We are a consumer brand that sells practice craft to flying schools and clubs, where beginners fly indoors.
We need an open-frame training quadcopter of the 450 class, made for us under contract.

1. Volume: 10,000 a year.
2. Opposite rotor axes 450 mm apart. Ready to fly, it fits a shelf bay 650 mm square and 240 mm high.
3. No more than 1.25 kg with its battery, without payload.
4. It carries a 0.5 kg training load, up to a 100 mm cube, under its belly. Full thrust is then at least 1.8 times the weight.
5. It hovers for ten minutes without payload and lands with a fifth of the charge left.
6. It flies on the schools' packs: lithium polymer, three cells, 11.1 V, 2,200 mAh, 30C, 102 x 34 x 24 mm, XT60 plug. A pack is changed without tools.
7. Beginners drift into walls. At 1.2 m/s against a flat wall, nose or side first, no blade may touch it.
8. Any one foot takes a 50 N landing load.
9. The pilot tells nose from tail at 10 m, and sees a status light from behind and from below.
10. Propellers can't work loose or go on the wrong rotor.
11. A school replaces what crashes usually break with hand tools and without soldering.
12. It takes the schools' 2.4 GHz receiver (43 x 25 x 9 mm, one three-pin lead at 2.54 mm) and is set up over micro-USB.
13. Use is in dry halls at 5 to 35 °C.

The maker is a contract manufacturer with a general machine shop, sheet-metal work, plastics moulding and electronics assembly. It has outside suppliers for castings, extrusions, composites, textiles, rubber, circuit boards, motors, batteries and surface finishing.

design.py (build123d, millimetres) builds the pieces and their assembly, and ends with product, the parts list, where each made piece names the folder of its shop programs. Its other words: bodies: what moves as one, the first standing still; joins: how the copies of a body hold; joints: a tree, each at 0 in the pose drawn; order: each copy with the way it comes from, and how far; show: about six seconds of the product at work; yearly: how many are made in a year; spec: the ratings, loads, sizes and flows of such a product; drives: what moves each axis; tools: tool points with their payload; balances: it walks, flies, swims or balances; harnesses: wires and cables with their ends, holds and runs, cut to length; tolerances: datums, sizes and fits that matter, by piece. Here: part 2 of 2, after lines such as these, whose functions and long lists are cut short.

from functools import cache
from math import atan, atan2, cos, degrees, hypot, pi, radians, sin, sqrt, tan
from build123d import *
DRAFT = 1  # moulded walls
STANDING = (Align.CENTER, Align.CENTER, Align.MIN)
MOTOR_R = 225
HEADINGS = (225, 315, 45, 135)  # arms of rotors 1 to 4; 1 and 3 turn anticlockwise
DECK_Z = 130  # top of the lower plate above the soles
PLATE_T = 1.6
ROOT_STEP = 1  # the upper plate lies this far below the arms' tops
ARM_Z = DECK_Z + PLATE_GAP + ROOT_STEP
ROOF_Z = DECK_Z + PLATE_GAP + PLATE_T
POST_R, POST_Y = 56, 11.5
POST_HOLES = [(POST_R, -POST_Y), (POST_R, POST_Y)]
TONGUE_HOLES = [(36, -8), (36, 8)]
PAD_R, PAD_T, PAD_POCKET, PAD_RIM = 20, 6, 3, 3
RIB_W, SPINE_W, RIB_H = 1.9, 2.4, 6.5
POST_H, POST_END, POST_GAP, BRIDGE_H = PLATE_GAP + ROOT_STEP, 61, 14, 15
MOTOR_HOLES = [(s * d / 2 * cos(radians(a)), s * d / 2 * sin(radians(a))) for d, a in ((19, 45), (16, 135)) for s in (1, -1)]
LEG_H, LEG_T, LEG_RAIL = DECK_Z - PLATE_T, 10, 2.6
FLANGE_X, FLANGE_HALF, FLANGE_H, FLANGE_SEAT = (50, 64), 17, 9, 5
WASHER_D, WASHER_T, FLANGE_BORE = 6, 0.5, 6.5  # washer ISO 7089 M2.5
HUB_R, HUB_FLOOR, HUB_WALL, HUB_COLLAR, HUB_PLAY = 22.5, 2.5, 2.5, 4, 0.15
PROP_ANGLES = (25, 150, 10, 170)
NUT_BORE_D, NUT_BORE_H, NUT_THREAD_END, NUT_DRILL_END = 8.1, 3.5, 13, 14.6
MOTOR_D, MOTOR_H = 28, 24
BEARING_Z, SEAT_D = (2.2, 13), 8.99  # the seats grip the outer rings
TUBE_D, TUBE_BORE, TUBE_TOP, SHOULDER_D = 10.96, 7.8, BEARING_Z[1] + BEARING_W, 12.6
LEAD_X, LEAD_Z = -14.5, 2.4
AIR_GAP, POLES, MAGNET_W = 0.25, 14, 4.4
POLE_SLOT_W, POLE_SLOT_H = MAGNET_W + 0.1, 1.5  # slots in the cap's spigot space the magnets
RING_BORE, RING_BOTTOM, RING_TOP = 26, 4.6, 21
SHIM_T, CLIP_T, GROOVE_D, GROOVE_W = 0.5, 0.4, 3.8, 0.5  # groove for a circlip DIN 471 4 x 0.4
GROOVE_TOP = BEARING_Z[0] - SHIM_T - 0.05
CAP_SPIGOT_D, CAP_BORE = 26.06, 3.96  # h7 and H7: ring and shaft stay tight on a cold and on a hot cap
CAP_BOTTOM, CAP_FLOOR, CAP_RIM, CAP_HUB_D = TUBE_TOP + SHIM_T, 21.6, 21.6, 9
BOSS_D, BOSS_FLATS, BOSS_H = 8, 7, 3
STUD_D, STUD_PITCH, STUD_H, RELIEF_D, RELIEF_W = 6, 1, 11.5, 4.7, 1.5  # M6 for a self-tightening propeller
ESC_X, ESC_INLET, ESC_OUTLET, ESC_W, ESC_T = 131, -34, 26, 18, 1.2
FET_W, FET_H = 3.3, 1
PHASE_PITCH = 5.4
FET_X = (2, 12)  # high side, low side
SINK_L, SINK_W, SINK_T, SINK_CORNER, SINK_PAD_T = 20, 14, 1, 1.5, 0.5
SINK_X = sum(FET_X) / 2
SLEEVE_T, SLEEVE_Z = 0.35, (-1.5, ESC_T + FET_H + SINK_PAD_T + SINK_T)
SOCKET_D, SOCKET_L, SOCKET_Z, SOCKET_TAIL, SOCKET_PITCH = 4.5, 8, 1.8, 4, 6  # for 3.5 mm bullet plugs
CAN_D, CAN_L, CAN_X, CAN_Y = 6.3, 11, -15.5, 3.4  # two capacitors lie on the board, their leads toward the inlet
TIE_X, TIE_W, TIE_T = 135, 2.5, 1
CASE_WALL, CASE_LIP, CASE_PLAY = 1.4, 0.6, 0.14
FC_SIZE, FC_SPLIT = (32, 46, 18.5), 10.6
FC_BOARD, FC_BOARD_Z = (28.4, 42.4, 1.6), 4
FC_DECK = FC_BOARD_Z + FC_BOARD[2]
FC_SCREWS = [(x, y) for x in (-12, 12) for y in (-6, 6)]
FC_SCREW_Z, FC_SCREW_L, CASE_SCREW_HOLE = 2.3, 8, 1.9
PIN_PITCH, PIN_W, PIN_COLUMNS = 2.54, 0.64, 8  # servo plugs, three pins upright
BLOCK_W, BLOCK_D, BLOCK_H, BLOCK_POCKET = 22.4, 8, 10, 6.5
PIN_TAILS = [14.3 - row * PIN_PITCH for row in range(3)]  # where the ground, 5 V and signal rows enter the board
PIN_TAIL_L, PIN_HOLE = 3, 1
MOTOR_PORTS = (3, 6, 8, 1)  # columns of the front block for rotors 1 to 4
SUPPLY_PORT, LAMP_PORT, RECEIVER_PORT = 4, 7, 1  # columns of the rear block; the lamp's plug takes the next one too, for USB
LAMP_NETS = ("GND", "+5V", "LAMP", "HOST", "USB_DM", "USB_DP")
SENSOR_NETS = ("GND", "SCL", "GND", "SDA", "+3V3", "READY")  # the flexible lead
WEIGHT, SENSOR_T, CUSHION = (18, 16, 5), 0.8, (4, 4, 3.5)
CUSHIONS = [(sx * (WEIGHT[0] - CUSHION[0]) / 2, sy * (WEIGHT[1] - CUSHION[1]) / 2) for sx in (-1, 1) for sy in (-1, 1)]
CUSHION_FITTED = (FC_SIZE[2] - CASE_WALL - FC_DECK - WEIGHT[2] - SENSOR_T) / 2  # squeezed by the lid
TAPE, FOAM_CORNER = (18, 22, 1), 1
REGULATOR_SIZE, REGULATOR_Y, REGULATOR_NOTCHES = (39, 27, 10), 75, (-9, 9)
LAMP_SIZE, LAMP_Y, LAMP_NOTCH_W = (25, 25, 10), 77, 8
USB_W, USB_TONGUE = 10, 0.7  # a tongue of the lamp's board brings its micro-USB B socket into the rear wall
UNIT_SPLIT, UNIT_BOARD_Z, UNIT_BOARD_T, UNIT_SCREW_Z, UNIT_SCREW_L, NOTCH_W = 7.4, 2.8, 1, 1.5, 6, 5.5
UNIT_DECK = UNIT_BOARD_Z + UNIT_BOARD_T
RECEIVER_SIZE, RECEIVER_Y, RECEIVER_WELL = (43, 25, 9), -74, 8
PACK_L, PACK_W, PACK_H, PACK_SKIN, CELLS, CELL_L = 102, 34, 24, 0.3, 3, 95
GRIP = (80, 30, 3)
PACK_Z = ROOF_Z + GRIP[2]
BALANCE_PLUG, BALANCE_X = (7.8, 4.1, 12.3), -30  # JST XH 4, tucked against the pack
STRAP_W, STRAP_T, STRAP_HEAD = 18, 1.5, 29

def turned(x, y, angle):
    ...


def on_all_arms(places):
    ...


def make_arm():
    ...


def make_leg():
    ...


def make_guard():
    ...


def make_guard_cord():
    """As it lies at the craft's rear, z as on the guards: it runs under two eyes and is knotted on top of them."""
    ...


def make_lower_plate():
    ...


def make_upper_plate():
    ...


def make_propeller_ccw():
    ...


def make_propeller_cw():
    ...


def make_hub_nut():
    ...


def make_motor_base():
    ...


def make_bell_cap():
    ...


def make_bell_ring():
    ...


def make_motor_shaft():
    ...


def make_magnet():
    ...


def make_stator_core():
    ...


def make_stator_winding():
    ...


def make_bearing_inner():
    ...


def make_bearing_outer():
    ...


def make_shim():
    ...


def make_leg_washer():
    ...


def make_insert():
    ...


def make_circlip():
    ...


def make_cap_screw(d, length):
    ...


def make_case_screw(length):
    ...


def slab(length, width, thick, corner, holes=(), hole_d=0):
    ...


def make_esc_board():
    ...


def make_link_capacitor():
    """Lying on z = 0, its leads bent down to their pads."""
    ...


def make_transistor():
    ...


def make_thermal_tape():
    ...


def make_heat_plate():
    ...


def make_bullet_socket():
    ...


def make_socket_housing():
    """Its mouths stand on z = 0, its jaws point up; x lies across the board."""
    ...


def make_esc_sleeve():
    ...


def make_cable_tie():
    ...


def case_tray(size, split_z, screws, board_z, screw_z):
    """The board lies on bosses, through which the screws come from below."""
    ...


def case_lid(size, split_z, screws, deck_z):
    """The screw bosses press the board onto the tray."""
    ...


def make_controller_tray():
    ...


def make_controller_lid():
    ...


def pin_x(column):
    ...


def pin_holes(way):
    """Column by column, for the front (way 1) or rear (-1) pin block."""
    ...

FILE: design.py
def make_main_board():
    with BuildPart() as board:
        add(slab(*FC_BOARD, 1.5, FC_SCREWS, CASE_SCREW_HOLE))
        with Locations(*pin_holes(1), *pin_holes(-1)):
            Hole(PIN_HOLE / 2)
    return board.part


def make_pin_block():
    """As it stands on the main board, its mouth toward -y."""
    mouth = -FC_SIZE[1] / 2
    with BuildPart() as pins:
        with BuildSketch(Plane.YZ):
            for row, tail in enumerate(PIN_TAILS):
                z, h = BLOCK_H / 2 + (row - 1) * PIN_PITCH, PIN_W / 2
                Polygon((mouth + 0.7, z - h), (-tail - h, z - h), (-tail - h, -PIN_TAIL_L), (-tail + h, -PIN_TAIL_L), (-tail + h, z + h), (mouth + 0.7, z + h), align=None)
        extrude(amount=PIN_W / 2, both=True)
    with BuildPart() as block:
        for inset, depth, mode in ((0, BLOCK_D, Mode.ADD), (0.8, BLOCK_POCKET, Mode.SUBTRACT)):
            with BuildSketch(Plane.XZ.offset(-mouth)):
                with Locations((0, BLOCK_H / 2)):
                    RectangleRounded(BLOCK_W - 2 * inset, BLOCK_H - 2 * inset, 1 - inset)
            extrude(amount=-depth, mode=mode)
        with Locations((0, mouth + CASE_WALL + 0.9, BLOCK_H)):
            Box(12, 1.2, 1, align=STANDING)  # catches behind the lid's wall
        with GridLocations(PIN_PITCH, 0, PIN_COLUMNS, 1):
            add(pins.part)
    return block.part


def make_cushion():
    return slab(*CUSHION, FOAM_CORNER)


def make_sensor_weight():
    with BuildPart() as weight:
        Box(*WEIGHT, align=STANDING)
    return weight.part


def make_sensor_board():
    return slab(*WEIGHT[:2], SENSOR_T, 1)


def unit_screws(size):
    return [(s * (size[0] / 2 - 5.5), 0) for s in (-1, 1)]


def unit_tray(size, openings):
    """openings: x, the wall (-1 front, 1 rear) and the width of each notch for leads or a socket."""
    with BuildPart() as tray:
        add(case_tray(size, UNIT_SPLIT, unit_screws(size), UNIT_BOARD_Z, UNIT_SCREW_Z))
        with BuildSketch(Plane.XY.offset(UNIT_BOARD_Z)):
            for x, wall, width in openings:
                with Locations((x, wall * size[1] / 2)):
                    Rectangle(width, 4 * CASE_WALL)
        extrude(amount=UNIT_SPLIT, taper=-DRAFT, mode=Mode.SUBTRACT)
    return tray.part


def unit_lid(size):
    return case_lid(size, UNIT_SPLIT, unit_screws(size), UNIT_DECK)


def unit_board(size):
    return slab(size[0] - 2 * CASE_WALL - 1, size[1] - 2 * CASE_WALL - 1, UNIT_BOARD_T, 1.5, unit_screws(size), CASE_SCREW_HOLE)


def make_regulator_tray():
    return unit_tray(REGULATOR_SIZE, [(x, -1, NOTCH_W) for x in REGULATOR_NOTCHES])


def make_regulator_lid():
    return unit_lid(REGULATOR_SIZE)


def make_regulator_board():
    return unit_board(REGULATOR_SIZE)


def make_lamp_tray():
    return unit_tray(LAMP_SIZE, [(0, -1, LAMP_NOTCH_W), (0, 1, USB_W + 4 * CASE_PLAY)])


def make_lamp_lens():
    return unit_lid(LAMP_SIZE)


def make_lamp_board():
    with BuildPart() as board:
        add(unit_board(LAMP_SIZE))
        with Locations((0, board.part.bounding_box().max.Y)):
            Box(USB_W, 2 * USB_TONGUE, UNIT_BOARD_T, align=STANDING)
        fillet(board.edges(Select.LAST).filter_by(Axis.Z).group_by(Axis.Y)[0], 0.5)
    return board.part


def make_receiver():
    length, width, height = RECEIVER_SIZE
    with BuildPart() as receiver:
        add(slab(length, width, height, 1.5))
        fillet(receiver.edges().group_by(Axis.Z)[-1], 0.5)
        with Locations((length / 2 - RECEIVER_WELL - 6, 0, height / 2)):  # seven sunken servo ports
            Box(length, 7 * PIN_PITCH + 0.6, 3 * PIN_PITCH + 0.2, align=(Align.MIN, Align.CENTER, Align.CENTER), mode=Mode.SUBTRACT)
        with BuildSketch(Plane.YZ.offset(length / 2 - RECEIVER_WELL - 6)):
            with Locations((0, height / 2)), GridLocations(PIN_PITCH, PIN_PITCH, 7, 3):
                Rectangle(PIN_W, PIN_W)
        extrude(amount=5.8)
    return receiver.part


def make_foam_tape():
    return slab(*TAPE, FOAM_CORNER)


# ======== Pack


def make_grip_pad():
    return slab(*GRIP, FOAM_CORNER)


CELL_T = (PACK_H - 2 * PACK_SKIN) / CELLS


def make_pack_cells():
    """Three pouches in series; their tabs end on a terminal board, which carries the leads."""
    tab_end = PACK_L / 2 - PACK_SKIN - CELL_L
    with BuildPart() as cell:
        Box(CELL_L, PACK_W - 2 * PACK_SKIN, CELL_T, align=(Align.MIN, Align.CENTER, Align.CENTER))
        fillet(cell.edges(), 2.7)
        with GridLocations(0, 16, 1, 2):
            Box(8, 9, 0.3)  # tabs
    with BuildPart() as cells:
        with Locations(*[(tab_end, 0, PACK_SKIN + (k + 0.5) * CELL_T) for k in range(CELLS)]):
            add(cell.part)
        with Locations((tab_end - 4, 0, PACK_H / 2)):
            Box(1.2, PACK_W - 5, PACK_H - 5)
        extrude(pack_outlet(), amount=PACK_L / 2 + tab_end - 4)
    return cells.part


def pack_outlet():
    with BuildSketch(Plane.YZ.offset(-PACK_L / 2)) as outlet:
        with Locations((0, PACK_H / 2 + 1)):
            RectangleRounded(22, 14, 3)
    return outlet.sketch


def make_pack_sleeve():
    with BuildPart() as sleeve:
        Box(PACK_L, PACK_W, PACK_H, align=STANDING)
        fillet(sleeve.edges(), 3)
        with BuildPart(mode=Mode.SUBTRACT) as room:
            with Locations((0, 0, PACK_H / 2)):
                Box(PACK_L - 2 * PACK_SKIN, PACK_W - 2 * PACK_SKIN, PACK_H - 2 * PACK_SKIN)
            fillet(room.edges(), 3 - PACK_SKIN)
        # the film sinks in between the cells
        for radius, mode in ((1.5 + PACK_SKIN, Mode.ADD), (1.5, Mode.SUBTRACT)):
            with BuildSketch(Plane.YZ):
                with Locations((0, PACK_H / 2)):
                    with GridLocations(PACK_W + 1.8, CELL_T, 2, CELLS - 1):
                        Circle(radius)
                    Rectangle(PACK_W, PACK_H, mode=Mode.INTERSECT)
            extrude(amount=PACK_L / 2 - 6 + radius, both=True, mode=mode)
        extrude(pack_outlet(), amount=2 * PACK_SKIN, mode=Mode.SUBTRACT)
    return sleeve.part


def make_balance_plug():
    """About the middle of the face where the wires enter."""
    length, thick, width = BALANCE_PLUG
    with BuildPart() as plug:
        Box(*BALANCE_PLUG, align=(Align.MIN, Align.CENTER, Align.CENTER))
        with Locations((length / 2, thick / 2, -width / 4), (length / 2, thick / 2, width / 4)):
            Box(length, 1.4, 0.9)  # keys
        with BuildSketch(Plane.YZ.offset(length)), GridLocations(0, 2.5, 1, 4):
            Rectangle(1.2, 1.2)
        extrude(amount=-5, mode=Mode.SUBTRACT)
    return plug.part


def make_strap():
    """About the pack's underside: one turn round pack and plate, then the tail through the head and back over the top."""
    under, half = -GRIP[2] - PLATE_T, PACK_W / 2
    with BuildPart() as strap:
        with BuildSketch(Plane.YZ):
            with Locations((-STRAP_T - 2, PACK_H / 2 + STRAP_T + 3)):
                RectangleRounded(PACK_W + 4 * STRAP_T - 4, PACK_H + 2 * STRAP_T - 6, 4.5)
            with Locations((0, (PACK_H + under) / 2)):
                RectangleRounded(PACK_W + 2 * STRAP_T, PACK_H - under + 2 * STRAP_T, 1 + STRAP_T)
                RectangleRounded(PACK_W, PACK_H - under, 1, mode=Mode.SUBTRACT)
        extrude(amount=STRAP_W / 2, both=True)
        with BuildSketch(Plane.XZ.offset(half + 0.5)):
            with Locations((0, PACK_H / 2 + 1)):
                RectangleRounded(STRAP_HEAD, PACK_H, 11)
        extrude(amount=STRAP_T)
    return strap.part


# ======== Where the parts stand

ROTORS = range(1, 5)
ARMS = [Pos(0, 0, ARM_Z) * Rot(0, 0, heading) for heading in HEADINGS]
MOTORS = [arm * Pos(MOTOR_R, 0, 0) for arm in ARMS]
HUBS = [motor * Pos(0, 0, MOTOR_H) * Rot(0, 0, angle - heading) for motor, angle, heading in zip(MOTORS, PROP_ANGLES, HEADINGS)]
FLIP = Rot(180, 0, 0)
ESCS = [arm * Pos(ESC_X, 0, SLEEVE_Z[0] - SLEEVE_T - RIB_H) * FLIP for arm in ARMS]  # heat plate downward
PHASES, SOCKETS = (-PHASE_PITCH, 0, PHASE_PITCH), (-SOCKET_PITCH, 0, SOCKET_PITCH)
CONTROLLER = Pos(0, 0, DECK_Z + TAPE[2])
REGULATOR = Pos(0, REGULATOR_Y, DECK_Z + TAPE[2])
RECEIVER = Pos(0, RECEIVER_Y, DECK_Z + TAPE[2])
LAMP = Pos(0, LAMP_Y, LEG_H - TAPE[2]) * Rot(0, 180, 0)
BALANCE_AT = (BALANCE_X, (PACK_W + BALANCE_PLUG[1]) / 2, PACK_Z + PACK_H / 2)
SENSOR_Z = FC_DECK + CUSHION_FITTED + WEIGHT[2]
TAPES = [unit * Pos(x, 0, -TAPE[2]) for unit in (CONTROLLER * Rot(0, 0, 90), REGULATOR, RECEIVER) for x in (-9.5, 9.5)] + [LAMP * Pos(0, 0, -TAPE[2])]

if __name__ == "__main__":
    arm, leg, guard, insert, nut = make_arm(), make_leg(), make_guard(), make_insert(), make_hub_nut()
    plate_screw, leg_screw, motor_screw, case_screw = make_cap_screw(2.5, 6), make_cap_screw(2.5, 12), make_cap_screw(3, 12), make_case_screw(FC_SCREW_L)
    washer, unit_screw, can, housing, cushion = make_leg_washer(), make_case_screw(UNIT_SCREW_L), make_link_capacitor(), make_socket_housing(), make_cushion()
    base, core, winding, cap, ring = make_motor_base(), make_stator_core(), make_stator_winding(), make_bell_cap(), make_bell_ring()
    shaft, magnet, outer, inner, shim, circlip = make_motor_shaft(), make_magnet(), make_bearing_outer(), make_bearing_inner(), make_shim(), make_circlip()
    esc_board, transistor, thermal_tape, heat_plate = make_esc_board(), make_transistor(), make_thermal_tape(), make_heat_plate()
    socket, sleeve, tie, pin_block, tape = make_bullet_socket(), make_esc_sleeve(), make_cable_tie(), make_pin_block(), make_foam_tape()
    assembly = Compound(children=[
        Pos(0, 0, LEG_H) * make_lower_plate(),  # Lower plate-1
        Pos(0, 0, ROOF_Z - PLATE_T) * make_upper_plate(),  # Upper plate-1
        *[at * arm for at in ARMS[:2]],  # Red arm
        *[at * arm for at in ARMS[2:]],  # White arm
        *[at * Pos(0, 0, -PAD_T) * guard for at in MOTORS[:2]],  # Red guard
        *[at * Pos(0, 0, -PAD_T) * guard for at in MOTORS[2:]],  # White guard
        *[Rot(0, 0, heading) * leg for heading in HEADINGS],  # Leg
        *[at * Pos(x, y, -ROOT_STEP) * insert for at in ARMS for x, y in POST_HOLES + TONGUE_HOLES],  # Insert
        *[at * Pos(x, y, -POST_H) * FLIP * insert for at in ARMS for x, y in POST_HOLES],  # Insert
        *[at * Pos(x, y, PLATE_T - ROOT_STEP) * plate_screw for at in ARMS for x, y in POST_HOLES + TONGUE_HOLES],  # Plate screw
        *[Pos(x, y, LEG_H - FLANGE_SEAT) * FLIP * washer for x, y in on_all_arms(POST_HOLES)],  # Leg washer
        *[Pos(x, y, LEG_H - FLANGE_SEAT - WASHER_T) * FLIP * leg_screw for x, y in on_all_arms(POST_HOLES)],  # Leg screw
        *[at * Pos(x, y, -PAD_T - HUB_FLOOR) * FLIP * motor_screw for at in MOTORS for x, y in MOTOR_HOLES],  # Motor screw
        *[at * base for at in MOTORS],  # Motor base
        *[at * core for at in MOTORS],  # Stator core
        *[at * winding for at in MOTORS],  # Stator winding
        *[at * Pos(0, 0, z) * outer for at in MOTORS for z in BEARING_Z],  # Bearing outer ring
        *[at * Pos(0, 0, z) * inner for at in MOTORS for z in BEARING_Z],  # Bearing inner ring
        *[at * shaft for at in MOTORS],  # Motor shaft
        *[at * Pos(0, 0, z) * shim for at in MOTORS for z in (BEARING_Z[0] - SHIM_T, TUBE_TOP)],  # Shim washer
        *[at * Pos(0, 0, GROOVE_TOP - CLIP_T) * circlip for at in MOTORS],  # Circlip
        *[at * cap for at in MOTORS[::2]],  # Bell cap CCW
        *[at * cap for at in MOTORS[1::2]],  # Bell cap CW
        *[at * ring for at in MOTORS],  # Bell ring
        *[at * Rot(0, 0, k * 360 / POLES) * magnet for at in MOTORS for k in range(POLES)],  # Rotor magnet
        *[at * nut for at in HUBS[::2]],  # Hub nut CCW
        *[at * nut for at in HUBS[1::2]],  # Hub nut CW
        *[at * make_propeller_ccw() for at in HUBS[::2]],  # Propeller CCW
        *[at * make_propeller_cw() for at in HUBS[1::2]],  # Propeller CW
        *[at * esc_board for at in ESCS],  # ESC board
        *[at * Pos(x, y, ESC_T) * transistor for at in ESCS for x in FET_X for y in PHASES],  # Power transistor
        *[at * Pos(SINK_X, 0, ESC_T + FET_H) * thermal_tape for at in ESCS],  # Thermal tape
        *[at * Pos(SINK_X, 0, SLEEVE_Z[1] - SINK_T) * heat_plate for at in ESCS],  # Heat sink plate
        *[at * Pos(CAN_X, y, ESC_T) * can for at in ESCS for y in (-CAN_Y, CAN_Y)],  # Link capacitor
        *[at * Pos(ESC_OUTLET, y, SOCKET_Z) * socket for at in ESCS for y in SOCKETS],  # Bullet socket
        *[at * Pos(ESC_OUTLET + SOCKET_L, 0, SOCKET_Z) * Rot(90, -90, 0) * housing for at in ESCS],  # Socket housing
        *[at * sleeve for at in ESCS],  # ESC sleeve
        *[at * Pos(TIE_X, 0, 0) * tie for at in ARMS],  # Cable tie
        CONTROLLER * make_controller_tray(),  # Controller tray-1
        CONTROLLER * make_controller_lid(),  # Controller lid-1
        CONTROLLER * Pos(0, 0, FC_BOARD_Z) * make_main_board(),  # Main board-1
        *[CONTROLLER * Pos(0, 0, FC_DECK) * Rot(0, 0, angle) * pin_block for angle in (0, 180)],  # Pin block
        *[CONTROLLER * Pos(x, y, FC_DECK) * cushion for x, y in CUSHIONS],  # Lower cushion
        CONTROLLER * Pos(0, 0, FC_DECK + CUSHION_FITTED) * make_sensor_weight(),  # Sensor weight-1
        CONTROLLER * Pos(0, 0, SENSOR_Z) * make_sensor_board(),  # Sensor board-1
        *[CONTROLLER * Pos(x, y, SENSOR_Z + SENSOR_T) * cushion for x, y in CUSHIONS],  # Upper cushion
        *[CONTROLLER * Pos(x, y, FC_SCREW_Z) * FLIP * case_screw for x, y in FC_SCREWS],  # Case screw
        REGULATOR * make_regulator_tray(),  # Regulator tray-1
        REGULATOR * Pos(0, 0, UNIT_BOARD_Z) * make_regulator_board(),  # Regulator board-1
        REGULATOR * make_regulator_lid(),  # Regulator lid-1
        LAMP * make_lamp_tray(),  # Lamp tray-1
        LAMP * Pos(0, 0, UNIT_BOARD_Z) * make_lamp_board(),  # Lamp board-1
        LAMP * make_lamp_lens(),  # Lamp lens-1
        *[at * Pos(x, y, UNIT_SCREW_Z) * FLIP * unit_screw for at, size in ((REGULATOR, REGULATOR_SIZE), (LAMP, LAMP_SIZE)) for x, y in unit_screws(size)],  # Short case screw
        RECEIVER * make_receiver(),  # Receiver-1
        *[at * tape for at in TAPES],  # Foam tape
        Pos(0, 0, ROOF_Z) * make_grip_pad(),  # Grip pad-1
        Pos(0, 0, PACK_Z) * make_pack_sleeve(),  # Pack sleeve-1
        Pos(0, 0, PACK_Z) * make_pack_cells(),  # Pack cells-1
        Pos(BALANCE_AT) * make_balance_plug(),  # Balance plug-1
        Pos(0, 0, PACK_Z) * make_strap(),  # Strap-1
        *[at * Rot(0, 0, -45) * Pos(0, 0, -PAD_T) * make_guard_cord() for at in ARMS],  # Guard cord
    ])


# ======== The product


def own(name, k, each):
    """The copies of a piece that belong to arm k."""
    return [f"{name}-{(k - 1) * each + n + 1}" for n in range(each)]


def every(name, count):
    return own(name, 1, count)


def coloured(name, k):
    return f"Red {name}-{k}" if k < 3 else f"White {name}-{k - 2}"


def handed(name, k):
    return f"{name} {'CCW' if k % 2 else 'CW'}-{(k + 1) // 2}"


def lower_inserts(k):
    return own("Insert", k + 8, 2)


def made(folder, material, finish):
    return {"folder": folder, "material": material, "finish": finish}


def bought(name, material, finish, grams, **more):
    return {"bought": name, "material": material, "finish": finish, "grams": grams, **more}


def put(copies, way=(0, 0, 1), travel=40):
    return {"put": [copies] if isinstance(copies, str) else copies, "from": list(way), "travel": travel}


def outward(k, sign=1):
    return [*turned(sign, 0, HEADINGS[k - 1]), 0]


def across(k, sign=1):
    return [*turned(0, sign, HEADINGS[k - 1]), 0]


def on_arm(k, x, y, z):
    return [*turned(x, y, HEADINGS[k - 1]), ARM_Z + z]


BELOW = (0, 0, -1)
RED, WHITE = "#b8423a plastic", "#f0f0ea plastic"
STATOR = "wound stator for brushless motor 2312, 12 teeth, 960 KV, 11.1 V 15 A, with three leads and 3.5 mm bullet plugs"
PACK = "lithium polymer battery pack 3S 11.1 V 2200 mAh 30C, with XT60 and balance leads"

PIECES = {
    "Lower plate": made("lower_plate", "FR4", "black plastic"),
    "Upper plate": made("upper_plate", "FR4", "black plastic"),
    "Red arm": made("arm", "PA6-GF30", RED),
    "White arm": made("arm", "PA6-GF30", WHITE),
    "Red guard": made("guard", "PA6-GF30", "#c85a48 plastic"),
    "White guard": made("guard", "PA6-GF30", WHITE),
    "Leg": made("leg", "PA6", WHITE),
    "Insert": {"bought": "INSERT M2.5x5"},
    # all cap screws are tightened to 0.3 N m and come with a patch of thread locker, the leg's with its washer captive
    "Plate screw": {"bought": "ISO4762 M2.5x6", "finish": "blackened steel"},
    "Leg screw": {"bought": "ISO4762 M2.5x12", "finish": "blackened steel"},
    "Leg washer": {"bought": "ISO7089 M2.5", "finish": "blackened steel"},
    "Motor screw": {"bought": "ISO4762 M3x12", "finish": "blackened steel"},
    "Motor base": made("motor_base", "aluminium 6061-T6", "black anodised"),
    "Stator core": bought(STATOR, "electrical steel", "steel", 15),
    "Stator winding": bought(STATOR, "copper", "copper", 9),
    "Bearing outer ring": {"bought": "BEARING 684"},
    "Bearing inner ring": {"bought": "BEARING 684"},
    "Motor shaft": made("motor_shaft", "stainless steel 420", "stainless steel"),
    "Shim washer": bought("shim washer 4 x 6 x 0.5, brass", "brass", "brass", 0.07),
    "Circlip": bought("shaft circlip DIN 471 4 x 0.4, groove 3.8 x 0.5", "spring steel", "blackened spring steel", 0.043, flexible=True),
    "Bell cap CCW": made("bell_cap_ccw", "aluminium 6061-T6", "grey anodised"),
    "Bell cap CW": made("bell_cap_cw", "aluminium 6061-T6", "grey anodised"),
    "Bell ring": made("bell_ring", "mild steel S235", "#3c3e44 paint"),
    "Rotor magnet": bought("neodymium arc magnet N42SH 12 x 4.4 x 1.2 for brushless motor rotors", "neodymium", "nickel", 0.48),
    "Hub nut CCW": made("hub_nut_ccw", "aluminium 6061-T6", "aluminium"),
    "Hub nut CW": made("hub_nut_cw", "aluminium 6061-T6", "black anodised"),
    "Propeller CCW": made("propeller_ccw", "PA6-GF30", "#8f939a plastic"),
    "Propeller CW": made("propeller_cw", "PA6-GF30", "#8f939a plastic"),
    "ESC board": made("esc_board", "FR4", "green plastic"),
    "Power transistor": bought("MOSFET CSD17577Q3A, 30 V 35 A, SON 3.3 x 3.3", "epoxy", "black plastic", 0.03),
    "Thermal tape": bought("adhesive thermal pad 16 x 14 x 0.5, acrylic, 1.5 W/mK", "acrylic", "light grey plastic", 0.2),
    "Heat sink plate": made("heat_plate", "aluminium 5052-H32", "aluminium"),
    "Bullet socket": bought("bullet socket 3.5 mm, gold plated, 35 A, solder tail", "brass", "gold", 0.6),
    "Socket housing": made("socket_housing", "PA6", "black plastic"),
    "Link capacitor": bought("polymer electrolytic capacitor 220 uF 25 V, 6.3 x 11, low ESR, 4 A ripple", "aluminium", "aluminium", 0.5),
    "ESC sleeve": bought("heat-shrink sleeve 19 mm, cut to 70", "polyolefin", "black rubber", 1.2, flexible=True),
    "Cable tie": bought("cable tie 2.5 x 160, nylon, 80 N", "pa66", "natural white nylon", 0.3, flexible=True),
    "Controller tray": made("controller_tray", "ABS", "#c9c9cc plastic"),
    "Controller lid": made("controller_lid", "ABS", "#c9c9cc plastic"),
    "Main board": made("main_board", "FR4", "green plastic"),
    "Pin block": bought("shrouded pin header 3 x 8, 2.54 mm pitch, angled, 3 A a pin", "PBT and brass", "black plastic", 2.2),
    "Lower cushion": made("cushion", "foam", "dark grey foam"),
    "Sensor weight": made("sensor_weight", "brass C360", "brass"),
    "Sensor board": made("sensor_board", "FR4", "green plastic"),
    "Upper cushion": made("cushion", "foam", "dark grey foam"),
    "Case screw": {"bought": "TAPPING 1.7x8"},
    "Short case screw": {"bought": "TAPPING 1.7x6"},
    "Regulator tray": made("regulator_tray", "ABS", "black plastic"),
    "Regulator board": made("regulator_board", "FR4", "green plastic"),
    "Regulator lid": made("regulator_lid", "ABS", "black plastic"),
    "Lamp tray": made("lamp_tray", "PC", "clear"),
    "Lamp board": made("lamp_board", "FR4", "white plastic"),
    "Lamp lens": made("lamp_lens", "PC", "clear"),
    "Receiver": bought("radio control receiver 2.4 GHz, serial bus, 5 V 0.3 W, with two aerials", "ABS", "#2c2f36 plastic", 10),
    "Foam tape": made("foam_tape", "foam", "dark grey foam"),
    "Grip pad": made("grip_pad", "foam", "black foam"),
    "Pack sleeve": bought(PACK, "PVC", "#1270dc plastic", 5),
    "Pack cells": bought(PACK, "lithium polymer pouch", "dark grey plastic", 168),
    "Balance plug": bought(PACK, "pa66", "natural white nylon", 0.4),
    "Strap": bought("hook-and-loop battery strap 18 x 210", "fabric", "#cf7088 fabric", 4),
    "Guard cord": bought("braided polyester cord 1.8 mm, cut to 230", "fabric", "#2c2f36 fabric", 0.5, flexible=True),
}
# Drag tightens each propeller: the CW caps and nuts are cut left-hand, which this list has no word for
for name in ("CCW", "CW"):
    thread = {"d": STUD_D, "pitch": STUD_PITCH}
    PIECES[f"Bell cap {name}"]["threads"] = [{**thread, "male": True, "from": [0, 0, MOTOR_H + BOSS_H + RELIEF_W], "to": [0, 0, MOTOR_H + STUD_H]}]
    PIECES[f"Hub nut {name}"]["threads"] = [{**thread, "male": False, "from": [0, 0, NUT_BORE_H], "to": [0, 0, NUT_THREAD_END]}]

# The ring's press fit on the cap
SPIGOT_Z = (CAP_BOTTOM + POLE_SLOT_H + RING_TOP) / 2
TOLERANCES = {name: {"features": [{"at": [d / 2, 0, SPIGOT_Z], "size": size, "ra": 0.8}]}
              for name, d, size in (("Bell cap CCW", CAP_SPIGOT_D, "h7"), ("Bell cap CW", CAP_SPIGOT_D, "h7"), ("Bell ring", RING_BORE, "H7"))}


def rotor_copies(k):
    return [handed("Bell cap", k), f"Bell ring-{k}", f"Motor shaft-{k}", f"Circlip-{k}", handed("Hub nut", k), handed("Propeller", k),
            *own("Rotor magnet", k, POLES), *own("Bearing inner ring", k, 2), *own("Shim washer", k, 2)]


def arm_joins(k):
    board, tie = f"ESC board-{k}", f"Cable tie-{k}"
    return [
        *[[copy, coloured("arm", k), "press"] for copy in own("Insert", k, 4) + lower_inserts(k)],  # knurled, and pressed in hot
        *[[copy, f"Motor base-{k}", "press"] for copy in own("Bearing outer ring", k, 2)],
        [f"Stator core-{k}", f"Motor base-{k}", "glue"],
        [f"Motor shaft-{k}", handed("Bell cap", k), "press"],
        [f"Bell ring-{k}", handed("Bell cap", k), "press"],
        *[[copy, f"Bell ring-{k}", "glue"] for copy in own("Rotor magnet", k, POLES)],
        [handed("Propeller", k), handed("Hub nut", k), "overmould"],
        *[[copy, board, "solder"] for copy in own("Power transistor", k, 6) + own("Bullet socket", k, 3) + own("Link capacitor", k, 2)],
        [f"Socket housing-{k}", board, "glue"],
        *[[f"Thermal tape-{k}", copy, "glue"] for copy in own("Power transistor", k, 6) + [f"Heat sink plate-{k}"]],
        [f"ESC sleeve-{k}", board, "clamp"],  # shrunk on by heat
        [tie, coloured("arm", k), "tie"],
        [tie, f"ESC sleeve-{k}", "tie"],  # one loop round arm and sleeve together
    ]


def arm_steps(k):
    outers, inners, shims = own("Bearing outer ring", k, 2), own("Bearing inner ring", k, 2), own("Shim washer", k, 2)
    return [
        {"group": f"bell {k}", "steps": [  # balanced with a dab of putty once its glue has set
            {"put": [handed("Bell cap", k)]}, put(f"Bell ring-{k}", BELOW), put(own("Rotor magnet", k, POLES), BELOW), put(f"Motor shaft-{k}", BELOW), put(shims[1], BELOW)]},
        {"group": f"motor {k}", "steps": [
            {"put": [f"Motor base-{k}"]}, put([outers[0], inners[0]], BELOW), put([outers[1], inners[1]]), put([f"Stator core-{k}", f"Stator winding-{k}"]),
            put(f"@bell {k}"), put(shims[0], BELOW), put(f"Circlip-{k}", BELOW)]},  # the oiled shaft slides through the bearings, and the circlip holds the bell
        {"group": f"speed controller {k}", "steps": [
            {"put": [f"ESC board-{k}"]}, put(own("Power transistor", k, 6), BELOW), put(own("Bullet socket", k, 3), BELOW), put(own("Link capacitor", k, 2), BELOW),
            put(f"Socket housing-{k}", outward(k)), put(f"Thermal tape-{k}", BELOW), put(f"Heat sink plate-{k}", BELOW), {"put": [f"ESC sleeve-{k}"], "in_place": "shrunk"}]},
        {"group": f"arm {k}", "steps": [
            {"put": [coloured("arm", k)]}, put(own("Insert", k, 4)), put(lower_inserts(k), BELOW), put(f"@motor {k}"), put(coloured("guard", k), BELOW, 90),
            put(own("Motor screw", k, 4), BELOW, 70), put(f"@speed controller {k}", BELOW, 60), {"put": [f"Cable tie-{k}"], "in_place": "tied"}]},
        {"group": f"propeller {k}", "steps": [{"put": [handed("Hub nut", k)]}, put(handed("Propeller", k))]},
    ]


TAPED = ["Controller tray-1"] * 2 + ["Regulator tray-1"] * 2 + ["Receiver-1"] * 2 + ["Lamp tray-1"]

ORDER = [
    *[step for k in ROTORS for step in arm_steps(k)],
    {"group": "controller", "steps": [
        {"put": ["Main board-1"]}, put(every("Pin block", 2)), put(every("Lower cushion", 4)), put("Sensor weight-1"), put("Sensor board-1"), put(every("Upper cushion", 4)),
        put("Controller tray-1", BELOW), put("Controller lid-1"), put(every("Case screw", 4), BELOW)]},
    {"group": "regulator", "steps": [{"put": ["Regulator tray-1"]}, put("Regulator board-1"), put("Regulator lid-1"), put(own("Short case screw", 1, 2), BELOW)]},
    {"group": "lamp", "steps": [{"put": ["Lamp tray-1"]}, put("Lamp board-1", BELOW), put("Lamp lens-1", BELOW), put(own("Short case screw", 2, 2))]},
    {"put": ["Lower plate-1"]},
    # on the bench's nest each arm stands on its own foot and on its pegs in the plate; one hand holds the leg on the pegs, the other drives the screws
    *[step for k in ROTORS for step in (put(f"@arm {k}", travel=70), put(f"Leg-{k}", BELOW), put(own("Leg washer", k, 2), BELOW, 140), put(own("Leg screw", k, 2), BELOW, 140))],
    put(every("Foam tape", 6), travel=60),
    put("Foam tape-7", BELOW),
    put("@controller", travel=60),
    put("@regulator", travel=60),
    put("Receiver-1", travel=60),
    put("@lamp", BELOW),
    put("Upper plate-1"),
    put(every("Plate screw", 16)),
    {"put": every("Guard cord", 4), "in_place": "tied"},
    *[put(f"@propeller {k}") for k in ROTORS],  # spun onto their threads before the pack is plugged
    put("Grip pad-1"),
    put(["Pack sleeve-1", "Pack cells-1", "Balance plug-1"]),
    {"put": ["Strap-1"], "in_place": "threaded"},
]

# ======== Wiring
# Rails
#   VBAT 11.1 V: pack (66 A) > XT60 > main lead > lower plate > a 20 A fuse for each supply pair (AWG16 silicone, 21.7 A), a 3 A fuse for the regulator
#     10 A in a hover, 18 A with the payload, 49 A in bursts of full throttle and 60 A at most (XT60: 30 A without end, 60 A in bursts)
#   LINK: in each speed controller, behind its surge clamp and shunt. By that shunt it holds motor and phase leads (AWG18 silicone, 16.2 A) to 15 A
#   +5V: regulator (2 A) > regulator lead > main board > receiver lead and lamp lead
#   +3V3: main board (0.6 A) > processor, barometer and sensor lead; each speed controller makes its own
# Motor k: phase leads from speed controller k, which takes its throttle from output Mk by its throttle lead. No brake, no encoder.
# Gyro and accelerometer: sensor board > sensor lead > main board's I2C. Pack voltage: regulator's divider > VSENSE.
# Set-up and firmware: micro-USB socket in the lamp's rear wall > lamp lead > the processor's USB. The pack supplies the controller meanwhile.
# The pack has no cut-off of its own: warning and landing at a low VSENSE are left to the firmware
# Stop: the pilot disarms by stick, the instructor by a transmitter switch (receiver > SBUS); each speed controller stops a blocked rotor;
#   pulling the XT60 cuts all four drives.

PLUG_AT, PLUG_LEAN = [-101, 0, 151], 0.35  # the XT60 pair hangs beside the frame
FLAT_X, FLAT_Y, UP = [1, 0, 0], [0, 1, 0], [0, 0, 1]


def port(block, column, **more):
    """A servo plug in the controller's front (1) or rear (2) pin block."""
    way = 1 if block == 1 else -1
    at = [way * pin_x(column), way * (0.5 - FC_SIZE[1] / 2), DECK_Z + TAPE[2] + FC_DECK + BLOCK_H / 2]
    return {"on": f"Pin block-{block}", "by": "Dupont 3", "at": at, "out": [0, -way, 0], "row": UP, "keyed": "the ports are numbered", **more}


def pads(board, ref, out, **more):
    return {"board": board, "ref": ref, "out": out, **more}


def lead(name, after, a, b, way, wires, holds=None, **cover):
    """Wires from end a to end b, each as (net, pin at a, pin at b, size and colour, amps)."""
    return {"name": name, "after": after, "ends": {"a": a, "b": b}, "holds": holds or {}, "runs": [{"via": ["a", *way, "b"], **cover}],
            "wires": [[net, f"a.{i}", f"b.{j}", kind, amps] for net, i, j, kind, amps in wires]}


def taped(copy, side, z):
    """On a side wall of the controller."""
    return {"tape": {"by": "tape", "on": copy, "at": [side * (FC_SIZE[0] / 2 + 1.1), 0, z], "along": FLAT_Y}}


def glued(copy, unit, size, x):
    """A dab of glue grips the lead in the tray's notch."""
    return {"glue": {"by": "glue", "on": copy, "at": list((unit * Pos(x, -size[1] / 2, UNIT_DECK + 0.8)).position), "along": FLAT_Y}}


def supply_pair(size, amps, plus="VBAT"):
    return [(plus, 1, 1, f"{size} silicone red", amps), ("GND", 2, 2, f"{size} silicone black", amps)]


def servo_wires(signal, colour, amps):
    return [("GND", 1, 1, "AWG26 black", amps), ("+5V", 2, 2, "AWG26 red", amps), (signal, 3, 3, f"AWG26 {colour}", 0.01)]


def arm_leads(k):
    esc, side = f"ESC board-{k}", 1 if k in (2, 3) else -1
    through_posts = [on_arm(k, 78, 0, -13), on_arm(k, POST_R, 0, -19)]
    if k < 3:
        way, holds = [100, *through_posts, [side * 28, -33, 146], [side * 19, -42, 143], [side * 10, -47, 142]], None
    else:
        way, holds = [91, *through_posts, "tape", 59, [side * 19.5, -35, 141], [side * 14.5, -42, 142]], taped("Controller tray-1", side, 138)
    return [
        lead(f"Phase leads {k}", f"Cable tie-{k}",
             {"on": f"Stator winding-{k}", "by": "lead", "at": on_arm(k, MOTOR_R + LEAD_X, 0, LEAD_Z), "out": outward(k, -1), "row": across(k, -1), "pitch": 2.4},
             {"on": own("Bullet socket", k, 3)[1], "by": "bullet", "at": list((ESCS[k - 1] * Pos(ESC_OUTLET + SOCKET_L, 0, SOCKET_Z)).position),
              "out": outward(k), "row": across(k, -1), "pitch": SOCKET_PITCH},
             [38, on_arm(k, 195, 4.8, -3)],
             # two phases are exchanged on the clockwise motors
             [(net, n if k % 2 else 4 - n, n, "AWG18 silicone black", 8.6) for n, net in enumerate("ABC", 1)]),
        lead(f"Supply pair {k}", esc, pads(esc, "J1", outward(k, -1)), pads("Lower plate-1", f"J{k}", outward(k), after=f"Leg screw-{2 * k}"),
             [70, on_arm(k, 78, 0, -19), on_arm(k, POST_R, 0, -32)], supply_pair("AWG16", 10.5, f"VBAT>ARM{k}")),
        lead(f"Throttle lead {k}", esc, pads(esc, "J2", outward(k, -1)), port(1, MOTOR_PORTS[k - 1], after="@controller"),
             way, [("GND", 1, 1, "AWG26 black", 0.01), (f"PWM>M{k}", 2, 3, "AWG26 white", 0.01)], holds, cover="twisted"),
    ]


RECEIVER_Z = DECK_Z + TAPE[2] + RECEIVER_SIZE[2] / 2

HARNESSES = [
    *[harness for k in ROTORS for harness in arm_leads(k)],
    lead("Main lead", "Lower plate-1", pads("Lower plate-1", "J5", [-1, 0, 0]), {"by": "XT60", "at": PLUG_AT, "out": [-PLUG_LEAN, 0, -1], "row": FLAT_Y, "mates": "Pack lead.b"},
         [23, "tie", 72, [-79, 0, 123], [-97, 0, 120]], supply_pair("AWG12", 30),
         {"tie": {"tie": "Lower plate-1", "at": [-54.5, 0, DECK_Z + 2.6], "along": FLAT_X}}),  # takes the pull of unplugging off the pads
    lead("Pack lead", "Strap-1", {"on": "Pack cells-1", "by": "lead", "at": [-PACK_L / 2, 0, PACK_Z + 15.5], "out": [-1, 0, 0], "row": FLAT_Y, "pitch": 7},
         {"by": "XT60", "at": PLUG_AT, "out": [PLUG_LEAN, 0, 1], "row": FLAT_Y, "mates": "Main lead.b"}, [55, [-80, 0, 180]], supply_pair("AWG12", 30)),

    lead("Balance lead", "Strap-1", {"on": "Pack cells-1", "by": "lead", "at": [-PACK_L / 2, 9, BALANCE_AT[2]], "out": [-1, 0, 0], "row": UP, "pitch": 1.5},
         {"on": "Balance plug-1", "by": "lead", "at": list(BALANCE_AT), "out": [-1, 0, 0], "row": UP, "pitch": 2.5}, [47, [-60, 16, BALANCE_AT[2]]],  # plugged only for charging
         [(net, n, n, f"AWG26 {colour}", 0) for n, (net, colour) in enumerate((("VBAT", "red"), ("CELL2", "black"), ("CELL1", "black"), ("GND", "black")), 1)]),
    *[lead(f"Aerial {n}", "Receiver-1", {"on": "Receiver-1", "by": "lead", "at": [-RECEIVER_SIZE[0] / 2, RECEIVER_Y + y, RECEIVER_Z], "out": [-1, 0, 0]},
           {"by": "open", "at": [*tip, RECEIVER_Z], "out": back}, [31], [("RF", 1, 1, "AWG26 grey", 0)])  # quarter waves at right angles
      for n, y, tip, back in ((1, 6, (-52, -68), FLAT_X), (2, -6, (-36, -103), FLAT_Y))],
    lead("Regulator pair", "Regulator board-1", pads("Regulator board-1", "J1", [0, -1, 0]), pads("Lower plate-1", "J6", FLAT_Y, after="@regulator"),
         [4.4, "glue", 24], supply_pair("AWG22", 1, "VBAT>AUX"), glued("Regulator tray-1", REGULATOR, REGULATOR_SIZE, REGULATOR_NOTCHES[0])),
    lead("Regulator lead", "Regulator board-1", pads("Regulator board-1", "J2", [0, -1, 0]), port(2, SUPPLY_PORT, after="@regulator"),
         [4.4, "glue", 30], servo_wires("VSENSE", "orange", 0.7), glued("Regulator tray-1", REGULATOR, REGULATOR_SIZE, REGULATOR_NOTCHES[1])),
    lead("Lamp lead", "Lamp board-1", pads("Lamp board-1", "J1", [0, -1, 0]), port(2, LAMP_PORT + 0.5, by="Dupont 2x3", after="@lamp"),
         [3.9, "glue", 41, [-4, 46, 130]],
         [(net, n, n, f"AWG28 {colour}", 0.07 if n < 3 else 0.01) for n, (net, colour) in enumerate(zip(LAMP_NETS, ("black", "red", "yellow", "orange", "white", "green")), 1)],
         glued("Lamp tray-1", LAMP, LAMP_SIZE, 0), cover="twisted"),
    lead("Receiver lead", "Receiver-1",
         {"on": "Receiver-1", "by": "Dupont 3", "at": [RECEIVER_SIZE[0] / 2 - RECEIVER_WELL, RECEIVER_Y + 3 * PIN_PITCH, RECEIVER_Z], "out": FLAT_X, "row": UP},
         port(2, RECEIVER_PORT), [90, [34, -65, 142], [27, -61, 151], [20, -48, 154], "tape", 60, [20, 36, 147], [15, 43, 144]],
         servo_wires("SBUS", "yellow", 0.1), taped("Controller lid-1", 1, 146)),
    # it runs under the weight and turns up in a slack loop, so its two ends are bared on opposite faces
    {"name": "Sensor lead", "after": "Lower cushion-1", "ends": {"a": pads("Main board-1", "J3", FLAT_X), "b": pads("Sensor board-1", "J1", FLAT_X, after="Sensor board-1")},
     "runs": [["a", 23, [7, 0, 137.8], [12.5, 0, 142], "b"]],
     "cables": [{"kind": "FFC 6-way 0.5 pitch", "from": "a", "to": "b", "cores": [[net, str(n), str(n), "white", 0.01] for n, net in enumerate(SENSOR_NETS, 1)]}]},
]

product = {
    "name": "Training quadcopter, 450 class",
    "yearly": 10000,
    "pieces": PIECES,
    "tolerances": TOLERANCES,
    "bodies": {"frame": ["Lower plate-1"], **{f"rotor {k}": rotor_copies(k) for k in ROTORS}},
    "joins": [
        *[join for k in ROTORS for join in arm_joins(k)],
        *[[copy, "Main board-1", "solder"] for copy in every("Pin block", 2)],
        *[[copy, other, "glue"] for copy in every("Lower cushion", 4) for other in ("Main board-1", "Sensor weight-1")],
        ["Sensor board-1", "Sensor weight-1", "glue"],
        *[[copy, "Sensor board-1", "glue"] for copy in every("Upper cushion", 4)],
        *[[f"Foam tape-{n + 1}", copy, "glue"] for n, unit in enumerate(TAPED) for copy in (unit, "Lower plate-1")],  # tapes, pad and cushions are self-adhesive
        ["Grip pad-1", "Upper plate-1", "glue"],
        ["Strap-1", "Pack sleeve-1", "tie"],
        ["Strap-1", "Upper plate-1", "tie"],
        *[[f"Guard cord-{k}", coloured("guard", n), "tie"] for k in ROTORS for n in (k, k % 4 + 1)],  # from each guard to the next
    ],
    # each joint counts positive in its own direction of spin
    "joints": [{"name": f"spin {k}", "type": "hinge", "on": "frame", "moves": f"rotor {k}", "at": on_arm(k, MOTOR_R, 0, 0), "axis": [0, 0, 1 if k % 2 else -1]} for k in ROTORS],
    # 960 rpm a volt gives 0.01 N m an ampere over 0.5 A idle: 10.5 A rated, 15 A peak
    # a propeller lifts 2.7 N at 4,500 rpm (0.04 N m, hover) and 8 N at 7,800 rpm (0.12 N m, full throttle)
    "drives": [{"joint": f"spin {k}", "by": [f"Stator core-{k}", own("Rotor magnet", k, POLES)[0]], "rated": 0.1, "peak": 0.14, "speed": 7800 * 6, "brake": False} for k in ROTORS],
    "tools": [{"on": "Lower plate-1", "at": [0, 0, LEG_H], "payload_kg": 0.5}],
    "balances": True,
    "order": ORDER,
    "harnesses": HARNESSES,
    "show": [
        {"light": True, "seconds": 0.5},
        *[{"move": {f"spin {k}": 360}, "seconds": 0.5} for k in ROTORS],  # motor test, one by one
        {"move": {f"spin {k}": 3960 for k in ROTORS}, "seconds": 3.5, "steady": True},
    ],
    "spec": {"grams": 1111, "size": [593, 593, 208], "volts": 11.1, "watts": 114, "run_hours": 0.17},
}
